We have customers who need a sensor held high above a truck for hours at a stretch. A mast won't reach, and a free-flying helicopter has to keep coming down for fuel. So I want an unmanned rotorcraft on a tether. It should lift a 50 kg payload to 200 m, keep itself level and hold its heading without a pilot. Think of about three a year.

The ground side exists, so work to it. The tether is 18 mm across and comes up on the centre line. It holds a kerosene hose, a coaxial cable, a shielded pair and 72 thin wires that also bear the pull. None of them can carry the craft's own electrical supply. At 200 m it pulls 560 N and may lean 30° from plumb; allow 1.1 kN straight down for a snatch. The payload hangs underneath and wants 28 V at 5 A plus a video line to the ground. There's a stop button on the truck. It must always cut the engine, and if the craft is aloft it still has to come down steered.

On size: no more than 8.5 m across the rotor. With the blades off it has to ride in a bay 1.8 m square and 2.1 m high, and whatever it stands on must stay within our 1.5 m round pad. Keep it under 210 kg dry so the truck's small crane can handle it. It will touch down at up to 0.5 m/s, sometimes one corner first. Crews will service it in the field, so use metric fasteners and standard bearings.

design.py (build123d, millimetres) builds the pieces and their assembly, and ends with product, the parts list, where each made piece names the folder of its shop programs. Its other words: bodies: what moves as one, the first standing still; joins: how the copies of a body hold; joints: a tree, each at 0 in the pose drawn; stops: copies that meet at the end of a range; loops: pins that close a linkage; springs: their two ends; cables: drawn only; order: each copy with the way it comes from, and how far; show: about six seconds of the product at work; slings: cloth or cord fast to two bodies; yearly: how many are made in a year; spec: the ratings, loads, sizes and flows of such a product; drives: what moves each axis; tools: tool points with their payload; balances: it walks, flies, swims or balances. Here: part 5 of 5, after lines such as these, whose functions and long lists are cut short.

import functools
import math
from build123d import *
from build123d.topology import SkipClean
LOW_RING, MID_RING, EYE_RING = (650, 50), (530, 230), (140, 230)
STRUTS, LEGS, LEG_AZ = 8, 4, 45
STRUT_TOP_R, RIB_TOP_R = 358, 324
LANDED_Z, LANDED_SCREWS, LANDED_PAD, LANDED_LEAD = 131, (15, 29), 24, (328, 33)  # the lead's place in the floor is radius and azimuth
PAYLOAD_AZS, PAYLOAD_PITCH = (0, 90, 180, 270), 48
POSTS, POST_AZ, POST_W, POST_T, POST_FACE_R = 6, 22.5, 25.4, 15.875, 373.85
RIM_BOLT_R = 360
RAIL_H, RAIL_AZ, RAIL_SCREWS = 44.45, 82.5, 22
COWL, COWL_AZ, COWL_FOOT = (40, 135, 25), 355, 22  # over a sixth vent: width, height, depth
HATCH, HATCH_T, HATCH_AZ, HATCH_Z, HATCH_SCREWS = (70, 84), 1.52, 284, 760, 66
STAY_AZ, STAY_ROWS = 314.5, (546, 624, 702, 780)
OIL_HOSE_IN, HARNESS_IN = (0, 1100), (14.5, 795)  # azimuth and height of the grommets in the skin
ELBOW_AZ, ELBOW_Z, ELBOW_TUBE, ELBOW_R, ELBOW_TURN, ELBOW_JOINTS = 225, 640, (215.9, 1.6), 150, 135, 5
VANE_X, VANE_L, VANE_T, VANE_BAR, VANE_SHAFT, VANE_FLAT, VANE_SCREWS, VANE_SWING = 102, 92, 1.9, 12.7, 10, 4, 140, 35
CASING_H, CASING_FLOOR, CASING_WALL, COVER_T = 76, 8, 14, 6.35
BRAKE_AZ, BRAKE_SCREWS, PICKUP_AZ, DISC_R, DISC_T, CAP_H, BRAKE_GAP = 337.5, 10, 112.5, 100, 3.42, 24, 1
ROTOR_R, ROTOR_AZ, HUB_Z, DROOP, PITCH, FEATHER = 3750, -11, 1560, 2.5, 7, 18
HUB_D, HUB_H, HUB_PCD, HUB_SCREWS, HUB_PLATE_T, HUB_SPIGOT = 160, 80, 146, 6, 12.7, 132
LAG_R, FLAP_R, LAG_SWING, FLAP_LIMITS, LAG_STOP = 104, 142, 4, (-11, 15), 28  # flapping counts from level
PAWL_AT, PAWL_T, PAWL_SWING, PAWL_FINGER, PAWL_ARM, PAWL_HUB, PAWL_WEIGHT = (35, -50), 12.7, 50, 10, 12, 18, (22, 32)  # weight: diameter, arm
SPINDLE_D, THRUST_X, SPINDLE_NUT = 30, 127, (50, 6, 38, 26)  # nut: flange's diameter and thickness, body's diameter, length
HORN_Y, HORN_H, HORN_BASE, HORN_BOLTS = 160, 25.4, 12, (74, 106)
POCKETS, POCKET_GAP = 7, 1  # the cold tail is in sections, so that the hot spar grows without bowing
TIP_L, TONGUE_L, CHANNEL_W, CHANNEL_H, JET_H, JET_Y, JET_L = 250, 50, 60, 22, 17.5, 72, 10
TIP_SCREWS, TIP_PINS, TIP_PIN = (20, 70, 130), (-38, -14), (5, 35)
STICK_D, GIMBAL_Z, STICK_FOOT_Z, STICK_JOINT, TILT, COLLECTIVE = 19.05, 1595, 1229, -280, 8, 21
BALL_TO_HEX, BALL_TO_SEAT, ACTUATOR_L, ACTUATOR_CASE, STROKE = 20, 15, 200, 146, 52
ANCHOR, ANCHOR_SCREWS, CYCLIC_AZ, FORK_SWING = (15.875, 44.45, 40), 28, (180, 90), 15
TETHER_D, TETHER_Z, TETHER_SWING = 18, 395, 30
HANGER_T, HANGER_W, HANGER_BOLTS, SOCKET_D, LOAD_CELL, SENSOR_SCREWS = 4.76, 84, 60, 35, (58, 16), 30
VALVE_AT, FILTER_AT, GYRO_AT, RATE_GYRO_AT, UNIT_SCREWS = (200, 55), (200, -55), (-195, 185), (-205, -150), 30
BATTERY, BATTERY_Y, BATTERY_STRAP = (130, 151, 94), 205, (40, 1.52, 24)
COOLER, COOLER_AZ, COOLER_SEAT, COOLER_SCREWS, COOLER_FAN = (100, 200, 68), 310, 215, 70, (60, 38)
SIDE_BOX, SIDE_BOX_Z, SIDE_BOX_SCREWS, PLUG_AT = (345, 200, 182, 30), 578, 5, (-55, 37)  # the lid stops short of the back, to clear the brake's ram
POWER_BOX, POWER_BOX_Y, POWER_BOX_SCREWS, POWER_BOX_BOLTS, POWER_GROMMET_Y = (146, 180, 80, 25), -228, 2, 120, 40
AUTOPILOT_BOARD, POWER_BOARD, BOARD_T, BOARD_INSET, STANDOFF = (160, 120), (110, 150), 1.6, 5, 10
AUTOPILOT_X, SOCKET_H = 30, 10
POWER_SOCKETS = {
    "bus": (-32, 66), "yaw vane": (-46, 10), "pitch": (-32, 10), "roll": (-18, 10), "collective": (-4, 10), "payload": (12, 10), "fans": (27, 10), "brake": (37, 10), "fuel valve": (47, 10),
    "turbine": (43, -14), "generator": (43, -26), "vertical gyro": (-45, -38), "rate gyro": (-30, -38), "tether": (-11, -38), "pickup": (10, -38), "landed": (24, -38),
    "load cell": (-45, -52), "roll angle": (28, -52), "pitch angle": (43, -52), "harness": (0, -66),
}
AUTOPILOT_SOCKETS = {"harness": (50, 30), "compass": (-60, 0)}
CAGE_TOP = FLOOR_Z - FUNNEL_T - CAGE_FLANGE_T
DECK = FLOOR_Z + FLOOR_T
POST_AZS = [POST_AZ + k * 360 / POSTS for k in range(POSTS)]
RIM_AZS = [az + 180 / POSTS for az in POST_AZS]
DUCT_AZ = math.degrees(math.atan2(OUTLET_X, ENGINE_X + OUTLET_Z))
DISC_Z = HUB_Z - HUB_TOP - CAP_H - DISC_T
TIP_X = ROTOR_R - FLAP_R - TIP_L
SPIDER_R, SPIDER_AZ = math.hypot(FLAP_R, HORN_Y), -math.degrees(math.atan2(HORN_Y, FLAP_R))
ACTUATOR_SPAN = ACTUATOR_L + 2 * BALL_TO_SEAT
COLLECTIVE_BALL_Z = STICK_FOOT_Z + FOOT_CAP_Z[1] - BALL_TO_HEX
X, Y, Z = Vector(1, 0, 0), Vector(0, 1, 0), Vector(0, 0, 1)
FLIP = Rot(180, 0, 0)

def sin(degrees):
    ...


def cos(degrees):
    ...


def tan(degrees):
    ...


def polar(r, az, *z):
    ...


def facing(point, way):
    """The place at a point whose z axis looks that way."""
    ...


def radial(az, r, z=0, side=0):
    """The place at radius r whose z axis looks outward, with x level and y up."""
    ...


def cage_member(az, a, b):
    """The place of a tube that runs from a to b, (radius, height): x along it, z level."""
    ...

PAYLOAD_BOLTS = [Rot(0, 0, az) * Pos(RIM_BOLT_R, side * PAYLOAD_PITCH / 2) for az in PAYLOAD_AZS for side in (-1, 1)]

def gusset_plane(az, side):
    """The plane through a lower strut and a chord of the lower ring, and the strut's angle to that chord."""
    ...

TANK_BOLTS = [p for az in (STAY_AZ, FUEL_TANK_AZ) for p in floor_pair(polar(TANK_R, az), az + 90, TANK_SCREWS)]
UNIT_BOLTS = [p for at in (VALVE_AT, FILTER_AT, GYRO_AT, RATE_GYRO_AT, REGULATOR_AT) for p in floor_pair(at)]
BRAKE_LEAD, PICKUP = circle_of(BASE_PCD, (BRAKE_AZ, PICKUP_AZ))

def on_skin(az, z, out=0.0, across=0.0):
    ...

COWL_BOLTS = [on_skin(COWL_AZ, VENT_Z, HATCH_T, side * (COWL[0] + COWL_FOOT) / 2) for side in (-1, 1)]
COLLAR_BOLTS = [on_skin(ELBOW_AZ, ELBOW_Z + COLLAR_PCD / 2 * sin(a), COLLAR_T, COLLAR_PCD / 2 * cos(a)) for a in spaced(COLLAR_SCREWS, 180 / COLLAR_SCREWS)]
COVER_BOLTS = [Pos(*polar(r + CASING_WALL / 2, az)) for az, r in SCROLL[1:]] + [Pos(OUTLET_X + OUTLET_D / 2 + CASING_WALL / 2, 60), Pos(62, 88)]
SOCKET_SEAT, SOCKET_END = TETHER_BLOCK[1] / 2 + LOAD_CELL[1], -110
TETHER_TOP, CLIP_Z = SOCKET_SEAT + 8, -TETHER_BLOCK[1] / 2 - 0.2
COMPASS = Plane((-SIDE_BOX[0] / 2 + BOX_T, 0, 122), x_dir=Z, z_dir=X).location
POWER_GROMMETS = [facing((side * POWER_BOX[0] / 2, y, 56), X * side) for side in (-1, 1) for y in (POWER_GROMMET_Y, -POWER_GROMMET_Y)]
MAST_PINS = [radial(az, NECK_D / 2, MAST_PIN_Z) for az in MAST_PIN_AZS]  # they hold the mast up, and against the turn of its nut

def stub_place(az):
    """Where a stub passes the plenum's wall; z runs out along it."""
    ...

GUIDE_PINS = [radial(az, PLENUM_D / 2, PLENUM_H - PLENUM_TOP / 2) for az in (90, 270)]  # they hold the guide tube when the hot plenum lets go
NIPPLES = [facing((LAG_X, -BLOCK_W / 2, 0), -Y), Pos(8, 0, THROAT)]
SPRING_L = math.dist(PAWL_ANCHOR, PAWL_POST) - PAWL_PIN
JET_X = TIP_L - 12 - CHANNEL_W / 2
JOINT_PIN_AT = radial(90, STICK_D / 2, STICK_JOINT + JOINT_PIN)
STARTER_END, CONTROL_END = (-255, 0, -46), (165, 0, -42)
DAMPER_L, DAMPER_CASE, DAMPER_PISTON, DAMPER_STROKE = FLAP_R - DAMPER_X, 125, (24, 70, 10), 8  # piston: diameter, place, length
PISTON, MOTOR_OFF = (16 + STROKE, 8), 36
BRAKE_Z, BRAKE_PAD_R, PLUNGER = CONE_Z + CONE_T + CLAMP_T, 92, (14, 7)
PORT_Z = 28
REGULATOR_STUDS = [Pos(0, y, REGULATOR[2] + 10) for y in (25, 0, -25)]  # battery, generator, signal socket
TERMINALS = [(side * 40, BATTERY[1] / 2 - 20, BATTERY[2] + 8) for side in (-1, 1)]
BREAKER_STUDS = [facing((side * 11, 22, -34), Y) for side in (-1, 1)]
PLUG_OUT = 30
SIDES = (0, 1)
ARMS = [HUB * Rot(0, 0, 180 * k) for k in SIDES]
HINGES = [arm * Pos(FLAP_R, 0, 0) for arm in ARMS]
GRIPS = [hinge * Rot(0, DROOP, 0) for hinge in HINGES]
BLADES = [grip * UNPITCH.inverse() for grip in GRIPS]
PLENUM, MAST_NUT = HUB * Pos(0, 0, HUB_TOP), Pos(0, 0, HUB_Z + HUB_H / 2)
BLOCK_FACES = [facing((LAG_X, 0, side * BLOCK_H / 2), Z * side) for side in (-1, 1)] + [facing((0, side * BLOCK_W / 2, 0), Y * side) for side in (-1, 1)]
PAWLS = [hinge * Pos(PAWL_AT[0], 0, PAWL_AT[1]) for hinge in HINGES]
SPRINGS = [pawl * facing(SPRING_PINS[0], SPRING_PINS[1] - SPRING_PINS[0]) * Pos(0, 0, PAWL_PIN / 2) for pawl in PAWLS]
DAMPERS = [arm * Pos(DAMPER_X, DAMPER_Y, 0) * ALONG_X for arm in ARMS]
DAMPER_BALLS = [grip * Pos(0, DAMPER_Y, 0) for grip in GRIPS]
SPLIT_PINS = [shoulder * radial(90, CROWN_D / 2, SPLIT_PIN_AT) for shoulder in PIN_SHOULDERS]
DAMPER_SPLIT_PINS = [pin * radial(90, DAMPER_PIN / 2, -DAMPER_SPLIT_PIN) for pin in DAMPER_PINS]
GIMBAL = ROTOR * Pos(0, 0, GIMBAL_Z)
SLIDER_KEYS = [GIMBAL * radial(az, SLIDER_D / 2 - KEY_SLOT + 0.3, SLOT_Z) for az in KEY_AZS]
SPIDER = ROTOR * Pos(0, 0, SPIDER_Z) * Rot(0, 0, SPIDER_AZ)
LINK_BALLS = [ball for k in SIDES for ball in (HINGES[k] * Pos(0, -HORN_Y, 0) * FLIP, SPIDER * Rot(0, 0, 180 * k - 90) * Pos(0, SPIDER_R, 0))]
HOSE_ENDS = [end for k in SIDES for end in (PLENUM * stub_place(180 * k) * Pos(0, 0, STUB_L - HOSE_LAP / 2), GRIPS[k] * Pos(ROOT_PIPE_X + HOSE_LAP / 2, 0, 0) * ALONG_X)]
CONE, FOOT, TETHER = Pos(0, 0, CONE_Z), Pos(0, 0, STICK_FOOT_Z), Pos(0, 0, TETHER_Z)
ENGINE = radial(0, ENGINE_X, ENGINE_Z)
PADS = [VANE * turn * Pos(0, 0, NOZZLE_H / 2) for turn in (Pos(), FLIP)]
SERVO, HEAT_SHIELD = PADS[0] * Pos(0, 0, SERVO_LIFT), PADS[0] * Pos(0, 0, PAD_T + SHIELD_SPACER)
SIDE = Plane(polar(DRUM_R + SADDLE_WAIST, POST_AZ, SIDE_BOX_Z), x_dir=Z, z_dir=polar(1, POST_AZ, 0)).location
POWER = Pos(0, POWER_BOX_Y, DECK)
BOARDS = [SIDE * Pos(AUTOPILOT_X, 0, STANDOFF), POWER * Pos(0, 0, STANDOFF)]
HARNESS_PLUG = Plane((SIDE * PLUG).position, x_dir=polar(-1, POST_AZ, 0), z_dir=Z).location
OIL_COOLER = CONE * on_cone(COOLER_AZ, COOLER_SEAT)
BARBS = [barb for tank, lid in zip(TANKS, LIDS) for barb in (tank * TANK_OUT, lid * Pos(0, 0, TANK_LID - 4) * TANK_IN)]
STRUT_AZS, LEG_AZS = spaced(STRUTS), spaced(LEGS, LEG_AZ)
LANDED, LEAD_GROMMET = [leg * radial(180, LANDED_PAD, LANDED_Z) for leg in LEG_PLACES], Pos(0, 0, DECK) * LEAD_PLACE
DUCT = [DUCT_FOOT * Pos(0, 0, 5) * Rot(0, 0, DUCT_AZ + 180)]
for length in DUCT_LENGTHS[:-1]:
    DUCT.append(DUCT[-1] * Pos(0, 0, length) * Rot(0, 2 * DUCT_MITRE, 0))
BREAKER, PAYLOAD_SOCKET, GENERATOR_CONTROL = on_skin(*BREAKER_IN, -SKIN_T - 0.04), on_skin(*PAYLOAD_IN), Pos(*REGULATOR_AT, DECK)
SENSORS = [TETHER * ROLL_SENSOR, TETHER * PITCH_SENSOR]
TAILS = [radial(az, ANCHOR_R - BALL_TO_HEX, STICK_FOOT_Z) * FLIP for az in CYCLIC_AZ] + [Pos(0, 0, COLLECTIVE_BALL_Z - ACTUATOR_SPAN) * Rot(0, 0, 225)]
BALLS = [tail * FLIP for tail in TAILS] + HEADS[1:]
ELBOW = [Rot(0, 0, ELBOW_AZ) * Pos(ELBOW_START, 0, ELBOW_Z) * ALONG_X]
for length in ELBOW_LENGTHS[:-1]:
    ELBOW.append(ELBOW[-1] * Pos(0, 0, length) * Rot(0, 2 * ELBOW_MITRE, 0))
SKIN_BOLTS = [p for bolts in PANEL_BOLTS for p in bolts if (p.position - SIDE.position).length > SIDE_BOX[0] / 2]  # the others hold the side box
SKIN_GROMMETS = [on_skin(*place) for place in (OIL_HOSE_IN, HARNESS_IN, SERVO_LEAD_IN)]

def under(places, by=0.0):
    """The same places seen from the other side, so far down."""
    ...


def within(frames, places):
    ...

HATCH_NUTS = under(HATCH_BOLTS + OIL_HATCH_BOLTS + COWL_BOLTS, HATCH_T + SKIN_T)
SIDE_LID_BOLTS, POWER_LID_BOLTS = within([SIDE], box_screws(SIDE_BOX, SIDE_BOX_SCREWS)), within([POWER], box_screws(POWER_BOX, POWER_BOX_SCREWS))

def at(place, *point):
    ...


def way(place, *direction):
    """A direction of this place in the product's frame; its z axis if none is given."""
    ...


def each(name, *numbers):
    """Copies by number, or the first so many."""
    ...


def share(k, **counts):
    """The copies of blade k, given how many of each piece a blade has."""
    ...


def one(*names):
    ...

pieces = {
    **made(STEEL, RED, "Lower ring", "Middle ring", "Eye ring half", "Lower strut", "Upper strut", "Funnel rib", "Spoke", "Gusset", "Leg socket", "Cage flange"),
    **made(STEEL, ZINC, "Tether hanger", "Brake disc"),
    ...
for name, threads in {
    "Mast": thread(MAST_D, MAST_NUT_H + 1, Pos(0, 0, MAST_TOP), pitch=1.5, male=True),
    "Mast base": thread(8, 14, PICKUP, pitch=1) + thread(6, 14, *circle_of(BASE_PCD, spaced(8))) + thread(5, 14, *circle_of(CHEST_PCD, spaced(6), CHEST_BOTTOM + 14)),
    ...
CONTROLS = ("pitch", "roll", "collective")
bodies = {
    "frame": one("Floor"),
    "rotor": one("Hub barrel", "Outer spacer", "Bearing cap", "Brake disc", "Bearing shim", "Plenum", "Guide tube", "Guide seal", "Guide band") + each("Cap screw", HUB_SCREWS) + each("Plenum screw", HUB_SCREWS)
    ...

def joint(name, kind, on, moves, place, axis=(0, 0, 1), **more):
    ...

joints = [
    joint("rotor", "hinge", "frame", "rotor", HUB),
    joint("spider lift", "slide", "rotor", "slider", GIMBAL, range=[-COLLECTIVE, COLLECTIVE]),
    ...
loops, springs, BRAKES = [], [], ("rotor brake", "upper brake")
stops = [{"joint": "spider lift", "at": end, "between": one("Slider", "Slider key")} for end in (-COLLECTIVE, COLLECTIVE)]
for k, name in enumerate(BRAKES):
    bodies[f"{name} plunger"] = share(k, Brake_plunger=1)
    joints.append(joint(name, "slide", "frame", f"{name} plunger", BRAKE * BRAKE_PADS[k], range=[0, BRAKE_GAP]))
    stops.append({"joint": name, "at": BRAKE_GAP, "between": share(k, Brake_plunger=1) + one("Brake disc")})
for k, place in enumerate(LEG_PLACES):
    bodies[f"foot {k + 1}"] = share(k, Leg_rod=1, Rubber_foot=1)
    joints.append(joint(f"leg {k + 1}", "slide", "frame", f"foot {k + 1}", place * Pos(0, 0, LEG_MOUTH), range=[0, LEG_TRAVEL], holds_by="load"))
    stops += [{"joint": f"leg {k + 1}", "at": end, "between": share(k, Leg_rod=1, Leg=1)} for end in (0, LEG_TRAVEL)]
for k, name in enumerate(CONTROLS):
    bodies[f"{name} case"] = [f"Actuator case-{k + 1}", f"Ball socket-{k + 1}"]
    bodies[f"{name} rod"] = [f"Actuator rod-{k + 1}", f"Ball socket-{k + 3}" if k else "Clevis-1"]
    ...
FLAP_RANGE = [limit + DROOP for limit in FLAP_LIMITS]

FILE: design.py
for k, side in enumerate(("right", "left")):
    n = k + 1
    bodies[f"{side} block"] = share(k, Hinge_block=1, Hinge_bearing=4, Hinge_washer=4, Grease_nipple=2, Pawl_pin=1, Spring_anchor=1, Pawl_spring=1)
    bodies[f"{side} pawl"] = share(k, Droop_pawl=1, Spring_post=1)
    bodies[f"{side} spindle"] = share(k, Spindle=1, Flap_pin=1, Spindle_nut=1, Nut_pin=1, Thrust_bearing_shaft_washer=1, Damper_ball=1, Damper_nut=1) + share(k + 2, Pin_washer=1, Pin_nut=1, Split_pin=1)
    bodies[f"{side} blade"] = share(
        k, Grip=1, Inner_grip_bush=1, Outer_grip_bush=1, Thrust_bearing_housing_washer=1, Thrust_bearing_rollers=1, Grip_cap=1, Grip_screw=4, Strap=4, Strap_bolt=8, Strap_nut=8, Pitch_horn=1, Horn_bolt=2,
        Rod_end_ball=1, Root_sleeve=1, Root_plate=1, Root_pipe=1, Blade_hose_end=1, Root_screw=4, Spar=1, Nose_weight=1, Spar_bolt=3, Spar_nut=3,
        Blade_skin=2 * POCKETS, Trailing_edge=POCKETS, Blade_rib=2 * POCKETS, Tip_upper=1, Tip_lower=1, Tip_screw=len(TIP_SCREWS), Tip_pin=2,
    ) + [f"Grease nipple-{n + 4}", f"Hose clamp-{2 * n}", f"Link bolt-{2 * n - 1}"] + share(2 * k, Ball_spacer=2)
    bodies[f"{side} link"] = share(k, Pitch_link=1, Rod_end=1, Upper_rod_end=1, Link_nut=1, Upper_link_nut=1)
    bodies[f"{side} damper case"], bodies[f"{side} damper rod"] = share(k, Damper_case=1), share(k, Damper_rod=1)
    joints += [joint(f"{side} lag", "hinge", "rotor", f"{side} block", ARMS[k] * Pos(LAG_R, 0, 0), range=[-LAG_SWING, LAG_SWING], holds_by="load"),
               joint(f"{side} pawl", "hinge", f"{side} block", f"{side} pawl", PAWLS[k], (0, -1, 0), range=[0, PAWL_SWING], holds_by="load"),
               joint(f"{side} flap", "hinge", f"{side} block", f"{side} spindle", HINGES[k], (0, -1, 0), range=FLAP_RANGE, after={f"{side} pawl": PAWL_SWING}, holds_by="load"),
               joint(f"{side} feather", "hinge", f"{side} spindle", f"{side} blade", GRIPS[k] * Pos(THRUST_X, 0, 0), (-1, 0, 0), range=[-FEATHER, FEATHER]),
               joint(f"{side} link", "ball", "stick", f"{side} link", LINK_BALLS[2 * k + 1]),
               joint(f"{side} trunnion", "hinge", "rotor", f"{side} damper case", DAMPERS[k], (1, 0, 0), range=[-2, 2]),
               joint(f"{side} damper", "slide", f"{side} damper case", f"{side} damper rod", DAMPERS[k] * Pos(0, 0, DAMPER_CASE), range=[-DAMPER_STROKE, DAMPER_STROKE])]
    loops += [{"type": "ball", "between": [f"{side} link", f"{side} blade"], "at": at(LINK_BALLS[2 * k])},
              {"type": "ball", "between": [f"{side} damper rod", f"{side} spindle"], "at": at(DAMPER_BALLS[k])}]
    springs.append({"copy": f"Pawl spring-{n}", "from": [f"{side} block", at(SPRINGS[k])], "to": [f"{side} pawl", at(SPRINGS[k], 0, 0, SPRING_L)]})
    stops += [{"joint": f"{side} flap", "at": end, "between": share(k, Spindle=1, Hinge_block=1)} for end in FLAP_RANGE]
    stops += [{"joint": f"{side} lag", "at": end, "between": share(k, Hinge_block=1, Lag_stop=1)} for end in (-LAG_SWING, LAG_SWING)]
    stops += [{"joint": f"{side} pawl", "at": end, "between": [f"Droop pawl-{n}", f"{other}-{n}"]} for end, other in ((0, "Spring anchor"), (PAWL_SWING, "Hinge block"))]

drives = [
    # The compressor takes 112 kW and gives 0.8 kg/s at 2.8 bar absolute and 155 C, if its efficiency is 0.72. At 2.3 bar the air leaves the tips at 400 m/s.
    # That gives 740 N m at 380 rpm and 3.3 kN of lift, against 2.9 kN for the craft, its payload and 200 m of tether (560 N).
    {"joint": "rotor", "by": one("Mast", "Plenum"), "rated": 740, "peak": 1060, "speed": 2280, "brake": True},
    {"joint": "compressor", "by": one("Turbine", "Turbine shaft"), "rated": 23.8, "peak": 25, "speed": 276000},
    # The autopilot keeps pitch and roll together within a cone of 8 degrees, adds the stick's swing to the collective, and stops that 1 mm short of its stops
    *[{"joint": name, "by": share(k, Actuator_case=1, Actuator_rod=1), "rated": 600, "peak": 750, "speed": 100} for k, name in enumerate(CONTROLS)],
    {"joint": "yaw vane", "by": one("Yaw servo", "Yaw servo output"), "rated": 12, "peak": 20, "speed": 90},
    *[{"joint": name, "by": one("Brake caliper") + share(k, Brake_plunger=1), "rated": 2000, "peak": 2000, "speed": 10} for k, name in enumerate(BRAKES)],
]


# ---- Joins. Cage, elbow, nozzle, tanks and ducts are TIG welded; the blades are bonded with hot-cured epoxy for 175 C.
# The bores of plenum and mast base and the face of the compressor casing are skimmed again after welding
# Impeller and inducer are balanced on their shaft, and the two blades are matched in weight
# Threads without a lock nut get thread locker, and those on the hot nozzle are staked; neither is listed
# Flanges, pins and threads that hold air, oil or fuel are set in sealant, and the gaps in the blades' tails are filled with it
def pairs(kind, first, second):
    """Joins between two lists of copies; the shorter list is spread evenly over the longer."""
    count = max(len(first), len(second))
    return [[first[i * len(first) // count], second[i * len(second) // count], kind] for i in range(count)]


AT_LEGS = range(2, STRUTS + 1, 2)
ELBOW_COPIES = one("Elbow collar", "Elbow neck") + each("Elbow gore", ELBOW_JOINTS - 1) + one("Elbow mouth")
joins = [
    *[j for strut, ends in {"Lower strut": ("Lower ring", "Middle ring"), "Upper strut": ("Middle ring", "Cage flange"), "Funnel rib": ("Cage flange",)}.items()
      for end in ends for j in pairs("weld", each(strut, STRUTS), one(end))],
    *pairs("weld", each("Funnel rib", STRUTS), each("Eye ring half", 2)), [*each("Eye ring half", 2), "weld"],
    *pairs("weld", each("Spoke", LEGS), each("Eye ring half", 2)), *pairs("weld", each("Spoke", LEGS), one("Middle ring")), *pairs("weld", each("Leg socket", LEGS), each("Spoke", LEGS)),
    *pairs("weld", each("Gusset", 2 * LEGS), one("Lower ring")), *pairs("weld", each("Gusset", 2 * LEGS), each("Lower strut", AT_LEGS)),
    *pairs("weld", ELBOW_COPIES[:-1], ELBOW_COPIES[1:]),
    *pairs("weld", one("Exhaust pipe", "Nozzle cap") + each("Vane pad", 2), one("Nozzle frame")),
    *pairs("weld", each("Tank base", 2), each("Tank shell", 2)), *pairs("weld", each("Tank lid", 2), each("Tank shell", 2)),
    *pairs("weld", one("Tank stay", "Diffuser", "Duct spur", "Duct gore", "Duct riser"), one("Tank shell", "Compressor casing", "Mast base", "Duct spur", "Duct gore")),
    *pairs("weld", each("Plenum stub", 2), one("Plenum")), *pairs("weld", each("Root pipe", 2), each("Root plate", 2)),
    *[j for name in ("Root sleeve", "Nose weight", "Tip upper", "Tip lower") for j in pairs("glue", each(name, 2), each("Spar", 2))],
    *pairs("glue", each("Blade skin", 4 * POCKETS), each("Spar", 2)), *pairs("glue", each("Blade skin", 4 * POCKETS), each("Trailing edge", 2 * POCKETS)),
    *[j for side in (1, 2) for j in pairs("glue", each("Blade rib", 4 * POCKETS), each("Blade skin", range(side, 4 * POCKETS + 1, 2)))], *pairs("glue", each("Tip upper", 2), each("Tip lower", 2)),
    *pairs("glue", each("Sensor magnet", 2) + one("Tether head"), one("Roll pin", "Pitch pin", "Tether socket")),
    *pairs("glue", one("Socket key"), one("Tether block")),  # thread locker: its tip stands clear, so that the load cell takes all the pull
    *pairs("press", each("Hinge bearing", 8), each("Hinge block", 2)), *pairs("glue", each("Hinge washer", 8), each("Hinge block", 2)),
    *[j for pin in ("Pawl pin", "Spring anchor") for j in pairs("press", each(pin, 2), each("Hinge block", 2))], *pairs("press", each("Spring post", 2), each("Droop pawl", 2)),
    *[j for plate in each("Hub plate", 2) for j in pairs("press", each("Lag pin", 2), [plate])], *pairs("press", each("Flap pin", 2), each("Spindle", 2)),
    *[j for held in ("Spindle", "Spindle nut") for j in pairs("press", each("Nut pin", 2), each(held, 2))],
    *[j for held in ("Spar", "Tip upper", "Tip lower") for j in pairs("press", each("Tip pin", 4), each(held, 2))],
    *[j for held in one("Mast", "Mast base") for j in pairs("press", each("Mast pin", 2), [held])], *pairs("press", one("Joint pin"), one("Stick", "Stick foot")),
    *pairs("press", each("Main bearing outer ring", 2), one("Hub barrel")), *pairs("press", one("Turbine shaft") + each("Impeller pin", 2), one("Impeller")),
    *pairs("press", each("Inner grip bush", 2), each("Grip", 2)), *pairs("press", each("Outer grip bush", 2), each("Grip", 2)),
    *pairs("press", each("Vane bush", 2), each("Vane pad", 2)), *pairs("press", each("Lag stop", 2), one("Hub plate")), *pairs("press", one("Guide tube", "Clevis pin"), one("Plenum", "Foot housing")),
    *pairs("press", each("Guide pin", 2), one("Plenum")), *pairs("press", each("Guide pin", 2), one("Guide tube")), *pairs("press", each("Slider key", 2), one("Guide tube")),
    *pairs("press", each("Slider pin", 2), one("Slider")), *pairs("press", each("Stick pin", 2), one("Stick")),
    *pairs("press", each("Roll pin", 2), one("Tether frame")), *pairs("press", each("Pitch pin", 2), one("Tether block")),
    *pairs("press", each("Standoff", 8), one("Side box tray", "Power box tray")), *pairs("press", each("Hatch nut", len(HATCH_NUTS)), one("Front panel")),
    *pairs("press", each("Payload nut", len(PAYLOAD_BOLTS)), one("Floor")),
    *pairs("press", each("Lid nut", 2 * (SIDE_BOX_SCREWS + POWER_BOX_SCREWS)), one("Side box tray") * SIDE_BOX_SCREWS + one("Power box tray") * POWER_BOX_SCREWS),
    *pairs("clamp", each("Hose clamp", 1, 3), each("Blade hose", 2)), *pairs("clamp", each("Blade hose", 2), each("Plenum stub", 2)), *pairs("clamp", each("Hose clamp", 2, 4), each("Blade hose", 2)), *pairs("clamp", each("Hose clamp", 2, 4), each("Blade hose end", 2)),
    *pairs("glue", each("Thrust bearing housing washer", 2), each("Grip", 2)),  # retaining compound
    *pairs("press", each("Blade hose end", 2), each("Root pipe", 2)), *pairs("press", one("Duct sleeve"), one("Diffuser", "Duct riser")),  # pushed on, and held by their clamps
    *pairs("clamp", each("Duct clamp", 2), one("Duct sleeve")),
    *pairs("clamp", one("Exhaust pipe"), one("Exhaust clamp")), *pairs("snap", each("Rotary seal", 2), one("Plenum")), *pairs("snap", one("Guide seal", "Guide band"), one("Guide tube")),
    *pairs("snap", each("Skin grommet", 3), one("Front panel", "Left panel")), *pairs("snap", each("Box grommet", 4), one("Power box tray")),
    *pairs("snap", one("Floor grommet", "Socket circlip"), one("Funnel", "Tether socket")),
]

# ---- Order of assembly.
ABOVE, BELOW = [0, 0, 1], [0, 0, -1]


def put(names, side=None, travel=60, **more):
    """One step; side is a direction, or a place whose z axis gives it."""
    step = {"put": [names] if isinstance(names, str) else names, **more}
    return step if side is None else {**step, "from": way(side) if isinstance(side, Location) else list(side), "travel": travel}


def along(name, places, travel=40, first=1, also=None):
    """One step for each copy, down the z axis of its place; also: the other part of the same unit."""
    return [put([f"{n}-{first + i}" for n in (name, also) if n], place, travel) for i, place in enumerate(places)]


def group(name, *steps):
    return {"group": name, "steps": list(steps)}


def outward(az, up=0.0):
    return list(polar(1, az, up))


def strut_way(az, a, b):
    return way(cage_member(az, a, b), 1, 0, 0)


cage = group(
    "cage", put("Lower ring-1"),
    *[put(f"Lower strut-{k + 1}", strut_way(az, LOW_RING, MID_RING)) for k, az in enumerate(STRUT_AZS)],
    *[put(f"Gusset-{2 * k + i + 1}", way(gusset_plane(az, side)[0].location, 1, 1, 0)) for k, az in enumerate(LEG_AZS) for i, side in enumerate((-1, 1))],
    group("spokes", put("Eye ring half-1"), put("Eye ring half-2", outward(270 - 180 / STRUTS)), *[put(f"Spoke-{k + 1}", outward(az)) for k, az in enumerate(LEG_AZS)], put(each("Leg socket", LEGS), BELOW)),
    put("Middle ring-1", ABOVE), put("@spokes", BELOW, 250),
    *[put(f"Upper strut-{k + 1}", strut_way(az, MID_RING, (STRUT_TOP_R, CAGE_TOP))) for k, az in enumerate(STRUT_AZS)],
    *[put(f"Funnel rib-{k + 1}", strut_way(az, EYE_RING, (RIB_TOP_R, CAGE_TOP))) for k, az in enumerate(STRUT_AZS)],
    put("Cage flange-1", ABOVE),
    *along("Leg", [FLIP] * LEGS, 60, also="Leg rod"), put(each("Rubber foot", LEGS), BELOW),
    *[step for k, az in enumerate(LEG_AZS) for step in (put(f"Leg bolt-{k + 1}", outward(az + 180)), put(f"Leg nut-{k + 1}", outward(az), 10))],
    *[step for k, place in enumerate(LANDED) for step in (put(f"Landed switch-{k + 1}", place), put(share(k, Switch_screw=2), place))], put("Funnel-1", ABOVE, 240),
)
tether_joint = group(
    "tether joint", put("Tether block-1"), put("Load cell-1", ABOVE), put("Tether socket-1", ABOVE, 160), put("Socket circlip-1", BELOW, 110), put("Socket key-1", X), put("Tether head-1", ABOVE, 80),
    put("Tether frame-1", ABOVE), put("Pitch pin-1", Y), put("Pitch pin-2", -Y), put("Roll pin-1", X), put("Roll pin-2", -X), put("Tether hanger-1", X), put("Tether hanger-2", -X),
    *along("Sensor magnet", SENSORS), *along("Angle sensor", SENSORS), put(each("Sensor screw", 2), X, 12), put(each("Sensor screw", 3, 4), Y),
)
tanks = [
    group(f"tank {n}", put(f"Tank shell-{n}"), put(f"Tank base-{n}", BELOW), put(f"Tank lid-{n}", ABOVE), *[put("Tank stay-1", outward(STAY_AZ))] * (n == 1),
          *along("Hose barb", BARBS[2 * n - 2 : 2 * n], first=2 * n - 1), put(f"Plug seal-{n}", ABOVE), put(one(plug), ABOVE, 90))
    for n, plug in ((1, "Oil plug"), (2, "Fuel plug"))
]
engine = group(
    "engine", put(one("Turbine", "Turbine shaft")), group("casing", put("Compressor casing-1"), put("Diffuser-1", ABOVE)), put("@casing", X, 100), put(each("Casing screw", 6), X, 100),
    put("Impeller-1", X, 100), put(each("Impeller pin", 2), X), put("Impeller key-1", Y, 20),
    *[put(name, X, 100) for name in one("Inducer", "Impeller washer", "Impeller nut", "Compressor cover")], put(each("Cover screw", len(COVER_BOLTS)), X),
    put("Shroud-1", X, 100), put("Inlet screen-1", X), put(each("Shroud screw", 6), X), put("Duct sleeve-1", ABOVE), put(each("Duct clamp", 2), ABOVE, 100), put("Exhaust clamp-1", -X),
)
power_box = group(
    "power box", put("Power box tray-1"), put(each("Standoff", range(5, 9)), BELOW, 15), *along("Lid nut", under(POWER_LID_BOLTS), 10, 2 * SIDE_BOX_SCREWS + 1),
    *along("Box grommet", within([POWER], POWER_GROMMETS)),
    put("Power board-1", ABOVE, 100), put(each("Board screw", range(5, 9)), ABOVE, 100),
)
deck = group(
    "deck", put("Floor-1"), put(each("Payload nut", len(PAYLOAD_BOLTS)), ABOVE), put(each("Floor beam", 2), ABOVE), put(each("Beam bolt", 4), BELOW), put(each("Beam nut", 4), ABOVE),
    tether_joint, put("@tether joint", BELOW), put(each("Hanger bolt", 4), BELOW, 70), put(each("Beam nut", range(5, 9)), ABOVE),
    *tanks, put("@tank 1", ABOVE), put("@tank 2", ABOVE), put(one("Fuel valve", "Fuel filter", "Vertical gyro", "Rate gyro", "Generator control", "Battery"), ABOVE),
    put(each("Floor screw", len(TANK_BOLTS + UNIT_BOLTS)), BELOW),
    put("Battery strap-1", ABOVE, 120), power_box, put("@power box", ABOVE, 100), put(each("Deck screw", 4), ABOVE, 100), put("Power box lid-1", ABOVE, 100),
    *along("Lid screw", POWER_LID_BOLTS, 20, 2 * SIDE_BOX_SCREWS + 1),
    put(each("Engine mount", 3), ABOVE), engine, put("@engine", ABOVE, 400), put(each("Engine bolt", 3), BELOW, 120),
)
stick = group(
    "stick", put("Stick-1"), put("Stick foot-1", BELOW), put("Joint pin-1", GIMBAL * JOINT_PIN_AT),
    put("Gimbal ring-1", ABOVE, 250), put(each("Gimbal washer", 2, 4), ABOVE, 20), put("Stick pin-1", way(GIMBAL, 0, 1, 0)),
    put("Slider-1", ABOVE, 280), put(each("Gimbal washer", 1, 3), ABOVE), put("Slider pin-1", way(GIMBAL, 1, 0, 0)), put("Slider pin-2", way(GIMBAL, -1, 0, 0)),
)
plenum = group(
    "plenum", put("Plenum-1"), *along("Plenum stub", [PLENUM * stub_place(180 * k) for k in SIDES]), put("Guide tube-1", BELOW, 120), *along("Guide pin", within([PLENUM], GUIDE_PINS)),
    put(each("Rotary seal", 2), BELOW, 200), put("Guide band-1", BELOW), put("Guide seal-1", BELOW),
    stick, put("@stick", BELOW, 360), *along("Slider key", SLIDER_KEYS, 8),
)


def block(k):
    """A hinge block with its bearings, and the droop pawl under it."""
    n, aft = k + 1, way(HINGES[k], *Y)
    faces = within([HINGES[k]], BLOCK_FACES)
    return group(
        f"block {n}", put(f"Hinge block-{n}"), *along("Hinge bearing", faces, first=4 * k + 1), *along("Hinge washer", faces, first=4 * k + 1), *along("Grease nipple", within([HINGES[k]], NIPPLES), first=2 * k + 1),
        put(f"Droop pawl-{n}", way(HINGES[k], *X)), *[put(f"{name}-{n}", aft) for name in ("Pawl pin", "Spring anchor", "Spring post", "Pawl spring")],
    )


hub = group(
    "hub", put("Hub barrel-1"), put("Hub plate-1", BELOW), put(each("Lag stop", 2), ABOVE), put("Bearing cap-1", BELOW),
    put(one("Main bearing inner ring", "Main bearing outer ring"), ABOVE, 100), put(one("Inner spacer", "Outer spacer"), ABOVE, 100), put(["Main bearing inner ring-2", "Main bearing outer ring-2"], ABOVE),
    *[step for k in SIDES for step in (block(k), put(f"@block {k + 1}", ABOVE))],
    put("Hub plate-2", ABOVE), put(each("Lag pin", 2), BELOW, 140), put(each("Pin washer", 2), ABOVE), put(each("Pin nut", 2), ABOVE), *along("Split pin", SPLIT_PINS[:2], 30),
    put("Brake disc-1", BELOW), put(each("Cap screw", HUB_SCREWS), BELOW),
)


def actuator(k):
    """An actuator with the joint at each of its ends."""
    n = k + 1
    head = put([f"Ball socket-{k + 3}", f"Ball stud-{k + 3}"] if k else "Clevis-1", TAILS[k])
    return group(f"{CONTROLS[k]} actuator", put([f"Actuator case-{n}", f"Actuator rod-{n}"]), put([f"Ball socket-{n}", f"Ball stud-{n}"], BALLS[k]), head)


head = group(
    "head", put("Mast base-1"), put("Duct spur-1", outward(DUCT_AZ)), put("Duct gore-1", DUCT[1] * FLIP), put("Duct riser-1", BELOW), put("Top cone-1", ABOVE, 300),
    put("Clamp ring-1", ABOVE, 100), put(each("Base screw", 8), ABOVE),
    put("Rotor pickup-1", BELOW, 75), put("Pickup nut-1", ABOVE),
    put("Mast-1", BELOW, 320), *along("Mast pin", MAST_PINS), group("chest floor", put("Chest floor-1"), put("Chest seal-1", ABOVE, 200)), put("@chest floor", BELOW, 220), put(each("Chest screw", 6), BELOW),
    hub, put("@hub", ABOVE, 200), put("Mast nut-1", ABOVE), put("Lock ring-1", ABOVE), put(each("Lock screw", 2), ABOVE), put("Bearing shim-1", ABOVE),
    put(one("Brake caliper") + each("Brake plunger", 2), outward(BRAKE_AZ)), put(each("Brake screw", 2), BELOW),
    plenum, put("@plenum", ABOVE, 450), put(each("Plenum screw", HUB_SCREWS), ABOVE),
    put("Foot housing-1", BELOW), *along("Foot bearing inner ring", [FLIP], first=2, also="Foot bearing outer ring"), *along("Foot bearing inner ring", [FLIP], also="Foot bearing outer ring"),
    put("Stick nut-2", BELOW), put("Foot cap-1", BELOW), put(each("Foot screw", 4), BELOW),
    *[step for k, az in enumerate(CYCLIC_AZ) for step in (
        actuator(k), put(f"@{CONTROLS[k]} actuator", path=[list(polar(13, az, 0)), [0, 0, -120]]) if k else put(f"@{CONTROLS[k]} actuator", BELOW, 120),
        put(f"Anchor block-{k + 1}", path=[list(polar(12, az, 0)), [0, 0, -120]]))],
    put("Clevis pin-1", -Y, 30), actuator(2), put("@collective actuator", BELOW),
    put("Top ring-1", BELOW, 400), put(each("Anchor screw", 4), BELOW), put(each("Cone screw", POSTS), ABOVE),
)
elbow = group(
    "elbow", put("Elbow neck-1"), *[put(name, place) for name, place in zip(ELBOW_COPIES[2:], ELBOW[1:])], put("Elbow collar-1", outward(ELBOW_AZ + 180)),
)
left_panel = group(
    "left panel", put("Left panel-1"), elbow, put("@elbow", outward(ELBOW_AZ)), *along("Collar screw", COLLAR_BOLTS, 15), *along("Collar nut", under(COLLAR_BOLTS), 15),
    put("Battery breaker-1", BREAKER * FLIP, 20), put("Breaker nut-1", BREAKER, 20), put("Payload socket-1", PAYLOAD_SOCKET, 20), put("Socket nut-1", PAYLOAD_SOCKET * FLIP, 20),
)
exhaust = group(
    "exhaust", put("Nozzle frame-1"), put("Exhaust pipe-1", X), *along("Vane pad", PADS), put("Vane shaft-1", ABOVE, 280), *along("Vane bush", PADS),
    put("Yaw vane-1", -Y, 130), put(each("Vane screw", 2), -Y, 130), put("Nozzle cap-1", -X, 140),
    put(each("Servo spacer", 2), ABOVE), put("Heat shield-1", ABOVE), put(each("Servo spacer", 3, 4), ABOVE), put(one("Yaw servo", "Yaw servo output"), ABOVE), put(each("Servo screw", 2), ABOVE),
)
side_box = group(
    "side box", put("Side box tray-1"), put(each("Standoff", 4), SIDE * FLIP, 15), *along("Lid nut", under(SIDE_LID_BOLTS), 10),
    put("Autopilot board-1", SIDE, 200), put(each("Board screw", 4), SIDE, 200),
    put("Compass-1", SIDE, 120), put(each("Compass screw", 2), BELOW), put("Harness plug-1", ABOVE), put("Plug nut-1", BELOW, 15),
    put(each("Saddle", 2), SIDE * FLIP), put(each("Saddle screw", 4), SIDE, 200),
)


def blade_steps(k):
    n, grip = k + 1, GRIPS[k]
    span, ahead, aft, top = (way(grip, *side) for side in (X, -Y, Y, Z))
    inboard, under_side, skins = way(grip, *-X), way(BLADES[k], *-Z), share(k, Blade_skin=2 * POCKETS)
    blade = group(
        f"blade {n}", put(f"Spar-{n}"), put(f"Nose weight-{n}", span, TIP_X),
        put(skins[::2], under_side), put(share(k, Blade_rib=2 * POCKETS), BLADES[k]), put(share(k, Trailing_edge=POCKETS), BLADES[k]), put(skins[1::2], BLADES[k]),
        group(f"tip {n}", put(f"Tip lower-{n}"), put(f"Tip upper-{n}", BLADES[k]), put(share(k, Tip_screw=len(TIP_SCREWS)), BLADES[k])), put(f"@tip {n}", span), put(share(k, Tip_pin=2), BLADES[k]),
        put(f"Root sleeve-{n}", inboard, 120), put(share(k, Spar_bolt=3), top, 80), put(share(k, Spar_nut=3), grip * FLIP),
        group(f"root {n}", put(f"Root plate-{n}"), put(f"Root pipe-{n}", inboard)), put(f"@root {n}", inboard, 90), put(share(k, Root_screw=4), inboard),
    )
    spindle = group(
        f"grip {n}", put(f"Grip-{n}"), put(f"Inner grip bush-{n}", inboard), put(f"Outer grip bush-{n}", span), put(f"Spindle-{n}", inboard, 140),
        put(share(k, Thrust_bearing_housing_washer=1, Thrust_bearing_rollers=1, Thrust_bearing_shaft_washer=1), span), put(f"Spindle nut-{n}", span), put(f"Nut pin-{n}", top),
        put(f"Grip cap-{n}", span), put(share(k, Grip_screw=4), span), put(f"Grease nipple-{n + 4}", span),
    )
    bolts, nuts = share(k, Strap_bolt=8), share(k, Strap_nut=8)
    bolted = lambda i: [put(nuts[i : i + 4], top), put(bolts[i : i + 2], ahead), put(bolts[i + 2 : i + 4], aft)]
    link = group(
        f"link {n}", put(f"Pitch link-{n}"),
        *[step for end, nut, ball in (("Rod end", "Link nut", LINK_BALLS[2 * k]), ("Upper rod end", "Upper link nut", LINK_BALLS[2 * k + 1])) for step in (
            group(f"{end} {n}", put([f"{end}-{n}", f"{end} ball-{n}"]), put(f"{nut}-{n}", ball * FLIP)), put(f"@{end} {n}", ball))],
    )
    return [
        spindle, put(f"@grip {n}", span), put(f"Flap pin-{n}", aft, 100), put(f"Pin washer-{n + 2}", ahead, 26), put(f"Pin nut-{n + 2}", ahead, 26), put(f"Split pin-{n + 2}", SPLIT_PINS[k + 2], 30),
        put(share(k, Damper_case=1, Damper_rod=1, Damper_ball=1), aft), put(f"Damper nut-{n}", aft),
        put(f"Damper pin-{n}", ABOVE, 120), put(f"Damper washer-{n}", BELOW, 10), put(f"Damper split pin-{n}", DAMPER_SPLIT_PINS[k], 20),
        put(f"Pitch horn-{n}", ahead), put(share(k, Horn_bolt=2), ahead), put(share(k, Strap=4), top), *bolted(0),
        group(f"hose {n}", put(share(k, Blade_hose=1, Blade_hose_end=1)), put(f"Hose clamp-{2 * n - 1}", HOSE_ENDS[2 * k] * FLIP), put(f"Hose clamp-{2 * n}", span)), put(f"@hose {n}", HOSE_ENDS[2 * k], 200),
        blade, put(f"@blade {n}", span, 300), *bolted(4),
        link, put(f"@link {n}", way(LINK_BALLS[2 * k], *Y)),
        *[step for i in (2 * n - 1, 2 * n) for step in (
            put(f"Ball spacer-{2 * i - 1}", way(LINK_BALLS[i - 1], *X), 25), put(f"Ball spacer-{2 * i}", way(LINK_BALLS[i - 1], *Y)), put(f"Link bolt-{i}", way(LINK_BALLS[i - 1], *Y)))],
    ]


order = [
    cage, put("@cage"), deck, put("@deck", ABOVE, 300), put("Nozzle brace-1", BELOW, 20), put(each("Rim bolt", POSTS), BELOW, 25), put(each("Rim nut", POSTS), ABOVE, 20),
    put(each("Payload bolt", len(PAYLOAD_BOLTS)), BELOW, 25), put("Floor grommet-1", ABOVE, 15),
    put(each("Post", POSTS - 2) + each("Rail post", 2), ABOVE), put(each("Post screw", POSTS), BELOW, 35),
    put("Cross rail-1", ABOVE, 400), put(each("Rail screw", 2), outward(RAIL_AZ)), put(each("Rail screw", 3, 4), outward(RAIL_AZ + 180)),
    head, put("@head", ABOVE, 500), put(each("Rim cleat", POSTS), ABOVE, 700), put(each("Post screw", range(POSTS + 1, 2 * POSTS + 1)), ABOVE, 700),
    put("Oil cooler-1", OIL_COOLER, 500), put(each("Cooler screw", 2), path=[way(OIL_COOLER, 0, 0, -20), [0, 0, -200], list(polar(400, COOLER_AZ - 15, 0))]),
    left_panel, put("@left panel", outward(POST_AZS[3], 0.6), 200), exhaust, put("@exhaust", -X, 100), put("Brace screw-1", BELOW),
    group("front panel", put("Front panel-1"), *along("Hatch nut", HATCH_NUTS, 10)), put("@front panel", outward(POST_AZS[5]), 200),
    put("Rear panel-1", outward(RIM_AZS[0])), put("Rear panel-2", outward(RIM_AZS[1])),
    *along("Skin screw", SKIN_BOLTS, 15), *along("Stay screw", [on_skin(STAY_AZ, z) for z in STAY_ROWS], 15), *along("Skin grommet", SKIN_GROMMETS, 15),
    put("Hatch-1", outward(HATCH_AZ)), put(each("Hatch screw", 2), outward(HATCH_AZ)), put("Oil hatch-1", outward(STAY_AZ)), put(each("Hatch screw", 3, 4), outward(STAY_AZ)),
    put("Vent cowl-1", outward(COWL_AZ)), *along("Hatch screw", COWL_BOLTS, 15, first=5),
    side_box, put("@side box", SIDE), put(each("Side box screw", 4), SIDE, 200), put("Side box lid-1", SIDE, 200), *along("Lid screw", SIDE_LID_BOLTS, 15),
    put("Stick collar-1", ABOVE, 100), put("Spider-1", ABOVE), put("Spider washer-1", ABOVE), put("Stick nut-1", ABOVE), put("Stick pin-2", SPIDER * radial(90, 0)),
    *blade_steps(0), *blade_steps(1),
]

def flight(seconds, turns, collective=0, pitch=0, roll=0, yaw=0, cone=0, tether=(0, 0), **more):
    """One phase of a flight; the rotor turns clockwise as seen from above. A blade flaps highest a quarter turn after the spider has given it most pitch."""
    arm, high_side = GIMBAL_Z - COLLECTIVE_BALL_Z, math.degrees(math.atan2(-roll, pitch))
    tilt = math.degrees(math.asin(math.hypot(pitch, roll) / (GIMBAL_Z - STICK_FOOT_Z)))
    swing = arm * (1 - cos(tilt)) + ACTUATOR_SPAN - math.sqrt(ACTUATOR_SPAN**2 - (arm * sin(tilt)) ** 2)
    move = {"rotor": -360 * turns, "compressor": 1440 * turns, "collective": collective + swing, "pitch": pitch, "roll": roll, "yaw vane": yaw, "tether pitch": tether[0], "tether roll": tether[1]}
    for k, side in enumerate(("right", "left")):
        flap = cone + tilt * SPIDER_R / HORN_Y * cos(ROTOR_AZ + 180 * k - 360 * turns + SPIDER_AZ + 90 - high_side)
        move |= {f"{side} pawl": PAWL_SWING * (cone > 0), f"{side} flap": flap, f"{side} lag": -cone / 4}  # the jets pull the blades ahead of the hub
    return {"move": move, "seconds": seconds, **more}


show = [
    flight(1, 0.25, collective=4 - COLLECTIVE),  # run up at flat pitch
    flight(1.2, 1.25, collective=COLLECTIVE - 4, cone=5.5, steady=True),  # the pawls fly out; climb
    *[flight(0.3, 1.25 + k / 4, collective=4, pitch=30, yaw=VANE_SWING * k / 4, cone=4.5, tether=(15 * k / 4, 0), steady=True) for k in range(1, 5)],  # lean into the wind
    *[flight(0.3, 2.25 + k / 4, collective=4, roll=-30, yaw=VANE_SWING * (1 - k / 2), cone=4.5, tether=(15 - 15 * k / 4, 15 * k / 4), steady=True) for k in range(1, 5)],  # drift and turn
    flight(0.3, 3.5, cone=4, steady=True),  # level off
    flight(1.2, 4),  # land
    {"move": dict.fromkeys(BRAKES, BRAKE_GAP), "seconds": 0.3},
]


# ---- Hoses and cables, mostly inside the drum and boxes
# Their terminals, hose clips and the ties that hold them to the frame aren't drawn
def cable(d, *corners, finish="black rubber", starts="frame"):
    """Straight runs between corners, bent at 3.5 diameters; it may start on a body that moves."""
    points = [c.position if isinstance(c, Location) else Vector(c) for c in corners]
    ways = [(b - a).normalized() for a, b in zip(points, points[1:])]
    through = [(starts, points[0], ways[0])]
    for point, before, after in zip(points[1:], ways, ways[1:]):
        reach = 3.5 * d * tan(before.get_angle(after) / 2)
        through += [(starts if len(through) == 1 else "frame", point - before * reach, before), ("frame", point + after * reach, after)] * (reach > 1)
    through.append(("frame", points[-1], ways[-1]))
    return {"d": d, "finish": finish, "through": [[body, list(point), list(direction)] for body, point, direction in through]}


def out_of(place, *lengths):
    return [place * Pos(0, 0, length) for length in lengths]


def to_power_box(d, socket, grommet, slot, *corners, **more):
    """A lead that ends in its plug on the power board. Eight slots lie round the middle of each grommet."""
    mouth = POWER * POWER_GROMMETS[grommet] * (Pos() if slot is None else Pos(*polar(8, 45 * slot)))
    x, y, z = at(BOARDS[1], *POWER_SOCKETS[socket], BOARD_T + SOCKET_H)
    return cable(d, *corners, *out_of(mouth, 52, -12), (x, y, mouth.position.Z), (x, y, z), **more)


def switch_lead(k, side, height):
    """The start of a lead on top of a leg's switch, where one comes in (-1) and one goes on (1)."""
    return [LANDED[k] * Pos(3 * side, up, 4) for up in (LANDED_SCREWS[1] + 7, height)]


FUEL, OIL, PLUS = {"finish": "#b5651d rubber"}, {"finish": "#2f3a45 rubber"}, {"finish": "red rubber"}
WEST_REAR, WEST_FRONT, EAST_REAR, EAST_FRONT = range(4)  # the power box's grommets
PORT, STARTER, CONTROL = Pos(0, 0, DECK + PORT_Z), ENGINE * facing(STARTER_END, -X), ENGINE * facing(CONTROL_END, X)
VALVE_PORTS, FILTER_PORTS = ([Pos(*unit_at) * PORT * facing((side * 40, 0, 0), X * side) for side in (-1, 1)] for unit_at in (VALVE_AT, FILTER_AT))
SOCKET_TOP = TETHER * Pos(0, 0, TETHER_TOP)
ACTUATOR_SOCKETS = [tail * Pos(MOTOR_OFF, 0, BALL_TO_SEAT + 130) for tail in TAILS]
BATTERY_POSTS = [Pos(0, BATTERY_Y, DECK) * Pos(*terminal) for terminal in TERMINALS]
CONTROL_STUDS = within([GENERATOR_CONTROL], REGULATOR_STUDS)
SIDE_SOCKETS = {name: BOARDS[0] * Pos(*place, BOARD_T + SOCKET_H) for name, place in AUTOPILOT_SOCKETS.items()}

# Rails
#   28 V battery  24 V 7 Ah battery, and the 1.5 kW starter-generator through the generator control, whose contactor passes the starter's 80 A
#   28 V bus      from the battery rail through the 35 A breaker, which is also the main switch; 23 A at most, and a fuse for each load on the power board
#   28 V engine   from the bus through relay K2. The stop button on the ground trips K2, on the ground and in the air, and K2 holds itself until the breaker is pulled.
#                 The button feeds an isolated pair of the tether, which the ground station watches; no wire of the tether carries the craft's own supply
#   28 V servos   from the bus through relays K3 and K4, 6 A each. A stop cuts them too, unless a sensor on any leg says that the craft is flying
#   5 V           converter on the autopilot board, 0.5 A
# Loads; each lead but the compass's, which goes straight to the autopilot board, has a keyed plug on the power board, which passes its signals through the harness to the autopilot board
#   pitch, roll and collective actuators  servo rail, 3 A each, own amplifiers, one command line each
#   yaw servo                             servo rail, 2 A, own amplifier, one command line
#   fuel valve                            engine rail, 0.6 A; it lies between tank and turbine, and is shut without current
#   turbine's fuel control                engine rail, 0.5 A, throttle line; it reports speed, exhaust heat and oil pressure over RS-485
#   generator control                     engine rail, 0.1 A, start line
#   rotor brake                           bus, 2 A, switched by Q1, and only with all four legs pressed in and the engine off
#   oil cooler's fans                     bus, 2.4 A
#   payload socket                        bus, 5 A, and a video pair to the tether
#   vertical gyro, rate gyro, compass     bus, 1.2 A, analogue inputs
#   rotor pickup, landed switches         bus, digital inputs; the four switches are in parallel, so that any of them holds their line up
#   load cell, two tether angle sensors   5 V, analogue inputs
#   tether                                stop pair, RS-485 pair with its common, video pair
cables = [
    # The tether ends under its socket; the rest lies on the ground station's winch.
    {"d": TETHER_D, "finish": "dark grey rubber", "through": [["tether", at(TETHER, 0, 0, z), BELOW] for z in (TETHER_TOP - 60, SOCKET_END - 30)]},
    # Kerosene: tether, filter, tank, valve, turbine
    cable(10, SOCKET_TOP * Pos(6, 0, 5), (6, 0, 520), (90, -55, 520), *out_of(FILTER_PORTS[0], 22, -15), starts="tether", **FUEL),
    cable(10, *out_of(FILTER_PORTS[1], -15, 60), (300, -55, 560), (290, 140, 600), (275, 150, 910), *out_of(BARBS[3], 80, 10), **FUEL),
    cable(10, *out_of(BARBS[2], 10, 48), *out_of(VALVE_PORTS[0], 30, -15), **FUEL),
    cable(10, *out_of(VALVE_PORTS[1], -15, 40), (262, 128, 520), (130, 135, 545), *out_of(CONTROL, 70, 0), **FUEL),
    # Oil: tank, turbine, cooler, tank
    cable(10, *out_of(BARBS[0], 10, 45), (122, -135, 520), (60, -135, 560), at(ENGINE, -67, -67, -56), **OIL),
    cable(22, at(ENGINE, 0, 95, -36), (80, 0, 890), *out_of(SKIN_GROMMETS[0], -100, 108), (400, -40, 1285), *out_of(OIL_COOLER * facing((20, COOLER[1] / 2, 30), Y), 100, 4)),
    cable(10, *out_of(OIL_COOLER * Pos(0, -3), 0, -50), *out_of(BARBS[1], 120, 10), **OIL),
    # Battery, starter-generator and bus
    cable(8, *out_of(BATTERY_POSTS[0], 0, 45), (-128, 200, 570), (-132, 110, 520), (-140, -110, 530), *out_of(CONTROL_STUDS[0], 50, 0), **PLUS),
    cable(8, *out_of(CONTROL_STUDS[1], 0, 70), (0, -320, 640), *out_of(STARTER * Pos(0, 20), 60, 0), **PLUS),
    cable(8, *out_of(BATTERY_POSTS[1], 0, 35), (25, 150, 585), (25, -335, 585), *out_of(STARTER * Pos(20, 0), 80, 0)),
    cable(5, *out_of(BATTERY_POSTS[0], 0, 25), (-215, 262, 580), *out_of(BREAKER * BREAKER_STUDS[0], 50, 0), **PLUS),
    to_power_box(5, "bus", WEST_REAR, 0, *out_of(BREAKER * BREAKER_STUDS[1], 0, 35), (-240, 90, 510), (-150, -100, 505), **PLUS),
    to_power_box(5, "bus", WEST_REAR, 1, *out_of(BATTERY_POSTS[1], 0, 20), (0, 150, 570), (0, 100, 525), (-120, -120, 520)),
    to_power_box(4, "generator", WEST_FRONT, 0, *out_of(CONTROL_STUDS[2], 0, 35), (-165, -290, 535)),
    to_power_box(6, "payload", WEST_REAR, 6, *out_of(PAYLOAD_SOCKET, -12, -60), (-160, -90, 495)),
    # Drives
    to_power_box(6, "pitch", WEST_REAR, 2, *out_of(ACTUATOR_SOCKETS[0], 0, 25), (-110, -40, 1130), (-190, -110, 1050), (-128, -190, 930), starts="pitch case"),
    to_power_box(6, "roll", WEST_REAR, 3, *out_of(ACTUATOR_SOCKETS[1], 0, 25), (-45, 110, 1130), (-150, 40, 1050), (-128, -180, 930), starts="roll case"),
    to_power_box(6, "collective", WEST_REAR, 4, *out_of(ACTUATOR_SOCKETS[2], 0, 25), (-80, -60, 1105), (-90, -100, 990), (-120, -185, 930), starts="collective case"),
    to_power_box(6, "yaw vane", WEST_REAR, 5, *out_of(SERVO * facing((-72, 0, 16), -X), 0, 40), *out_of(SKIN_GROMMETS[2], 60, -40), (-250, -100, 880), (-140, -195, 830)),
    to_power_box(5, "brake", EAST_REAR, 0, *out_of(Pos(0, 0, BRAKE_Z) * BRAKE_LEAD, 0, -50), (130, -150, 1180), (130, -195, 830)),
    to_power_box(4, "fans", EAST_REAR, 2, *out_of(OIL_COOLER * Pos(0, 6), 0, -30), (136, -190, 1150), (136, -190, 830)),
    to_power_box(5, "fuel valve", EAST_REAR, 4, *out_of(Pos(*VALVE_AT, DECK) * radial(270, 16, 62), 0, 30), (145, -10, 535), (140, -150, 530)),
    to_power_box(5, "turbine", EAST_REAR, 6, *out_of(CONTROL * Pos(20, 20), 0, 30), (55, 195, 830), (55, -150, 830), (128, -180, 790)),
    # Sensors
    to_power_box(5, "vertical gyro", WEST_REAR, 7, *out_of(Pos(*GYRO_AT, DECK), 132, 155), (-140, 150, 608), (-145, 110, 510), (-142, -110, 510)),
    to_power_box(5, "rate gyro", WEST_FRONT, 3, *out_of(Pos(*RATE_GYRO_AT, DECK), 85, 110), (-140, -215, 560)),
    to_power_box(7, "tether", WEST_FRONT, 4, SOCKET_TOP * Pos(-7, 0, 12), (-7, 0, 525), (-60, -100, 525), (-128, -130, 540), starts="tether"),
    to_power_box(4, "load cell", WEST_FRONT, 6, *out_of(TETHER * radial(270, LOAD_CELL[0] / 2, SOCKET_SEAT - 8), 0, 30), (-20, -75, 515), (-133, -120, 500), starts="tether"),
    to_power_box(4, "pitch angle", EAST_FRONT, 0, *out_of(SENSORS[1], 14, 34), (20, 70, 530), (130, -20, 505), starts="tether frame"),
    to_power_box(4, "roll angle", EAST_FRONT, 6, *out_of(SENSORS[0], 14, 80), (266, -10, 433), (266, -10, 470), (255, -125, 500), (135, -150, 495)),
    to_power_box(4, "landed", EAST_FRONT, 5, *switch_lead(0, 1, 64), polar(478, LEG_AZ - 2.5, 235), polar(478, LEG_AZ - 2, 290), polar(385, LEG_AZ - 2.5, 405),
                 *out_of(LEAD_GROMMET, -35, 18), (325, 0, 465), (262, -130, 490), (138, -150, 485)),
    # From leg to leg under the middle ring; the leads are spliced at each switch
    *[cable(4, *switch_lead(k, 1, 52), *[polar(MID_RING[0] - 14, LEG_AZS[k] - back, MID_RING[1] - 13) for back in range(10, 81, 14)], *switch_lead(k - 1, -1, 52)[::-1])
      for k in range(1, LEGS)],
    to_power_box(4, "pickup", EAST_FRONT, 2, *out_of(PICKUP, DISC_Z - 71.5, DISC_Z - 100), (-110, 50, 1350), (-100, -110, 1330), (120, -170, 1180), (128, -240, 830)),
    # Harness to the side box, and the leads inside it
    to_power_box(9, "harness", EAST_FRONT, None, *out_of(HARNESS_PLUG * facing((0, 0, HARNESS_IN[1] - SIDE_BOX_Z - SIDE_BOX[0] / 2), X), PLUG_OUT, 110), (300, -10, 610), (240, -135, 555), (130, -150, 550)),
    cable(8, *out_of(HARNESS_PLUG, -12, -30), *out_of(SIDE_SOCKETS["harness"], 42, 0)),
    cable(4, *out_of(SIDE * COMPASS, 55, 80), *out_of(SIDE_SOCKETS["compass"], 40, 0)),
]

product = {
    "name": "Tethered rotor platform",
    "yearly": 3,
    "pieces": pieces,
    "bodies": bodies,
    "joins": joins,
    "joints": joints,
    "loops": loops,
    "stops": stops,
    "springs": springs,
    "slings": [[f"Blade hose-{k + 1}", "rotor", f"{side} blade"] for k, side in enumerate(("right", "left"))],
    "drives": drives,
    "tools": [{"on": "Cage flange-1", "at": list(polar(RIM_BOLT_R, az, CAGE_TOP)), "payload_kg": 50 / len(PAYLOAD_AZS)} for az in PAYLOAD_AZS],  # 50 kg in all
    "balances": True,
    "cables": cables,
    "order": order,
    "show": show,
    "spec": {
        "grams": 165000,
        "volts": 28,
        "loads": [{"on": "Tether socket-1", "newtons": 1100, "way": BELOW}, {"in": "Compressor casing-1", "bar": 1.8}, {"in": "Plenum-1", "bar": 1.8}],
        "flows": [{"of": "air", "bar": 1.8, "in": at(ENGINE, 35, 0, CASING_H + 4), "out": at(blade, TIP_X + JET_X + 17, JET_Y - 2, 0), "bore": 12} for blade in BLADES],
    },
}
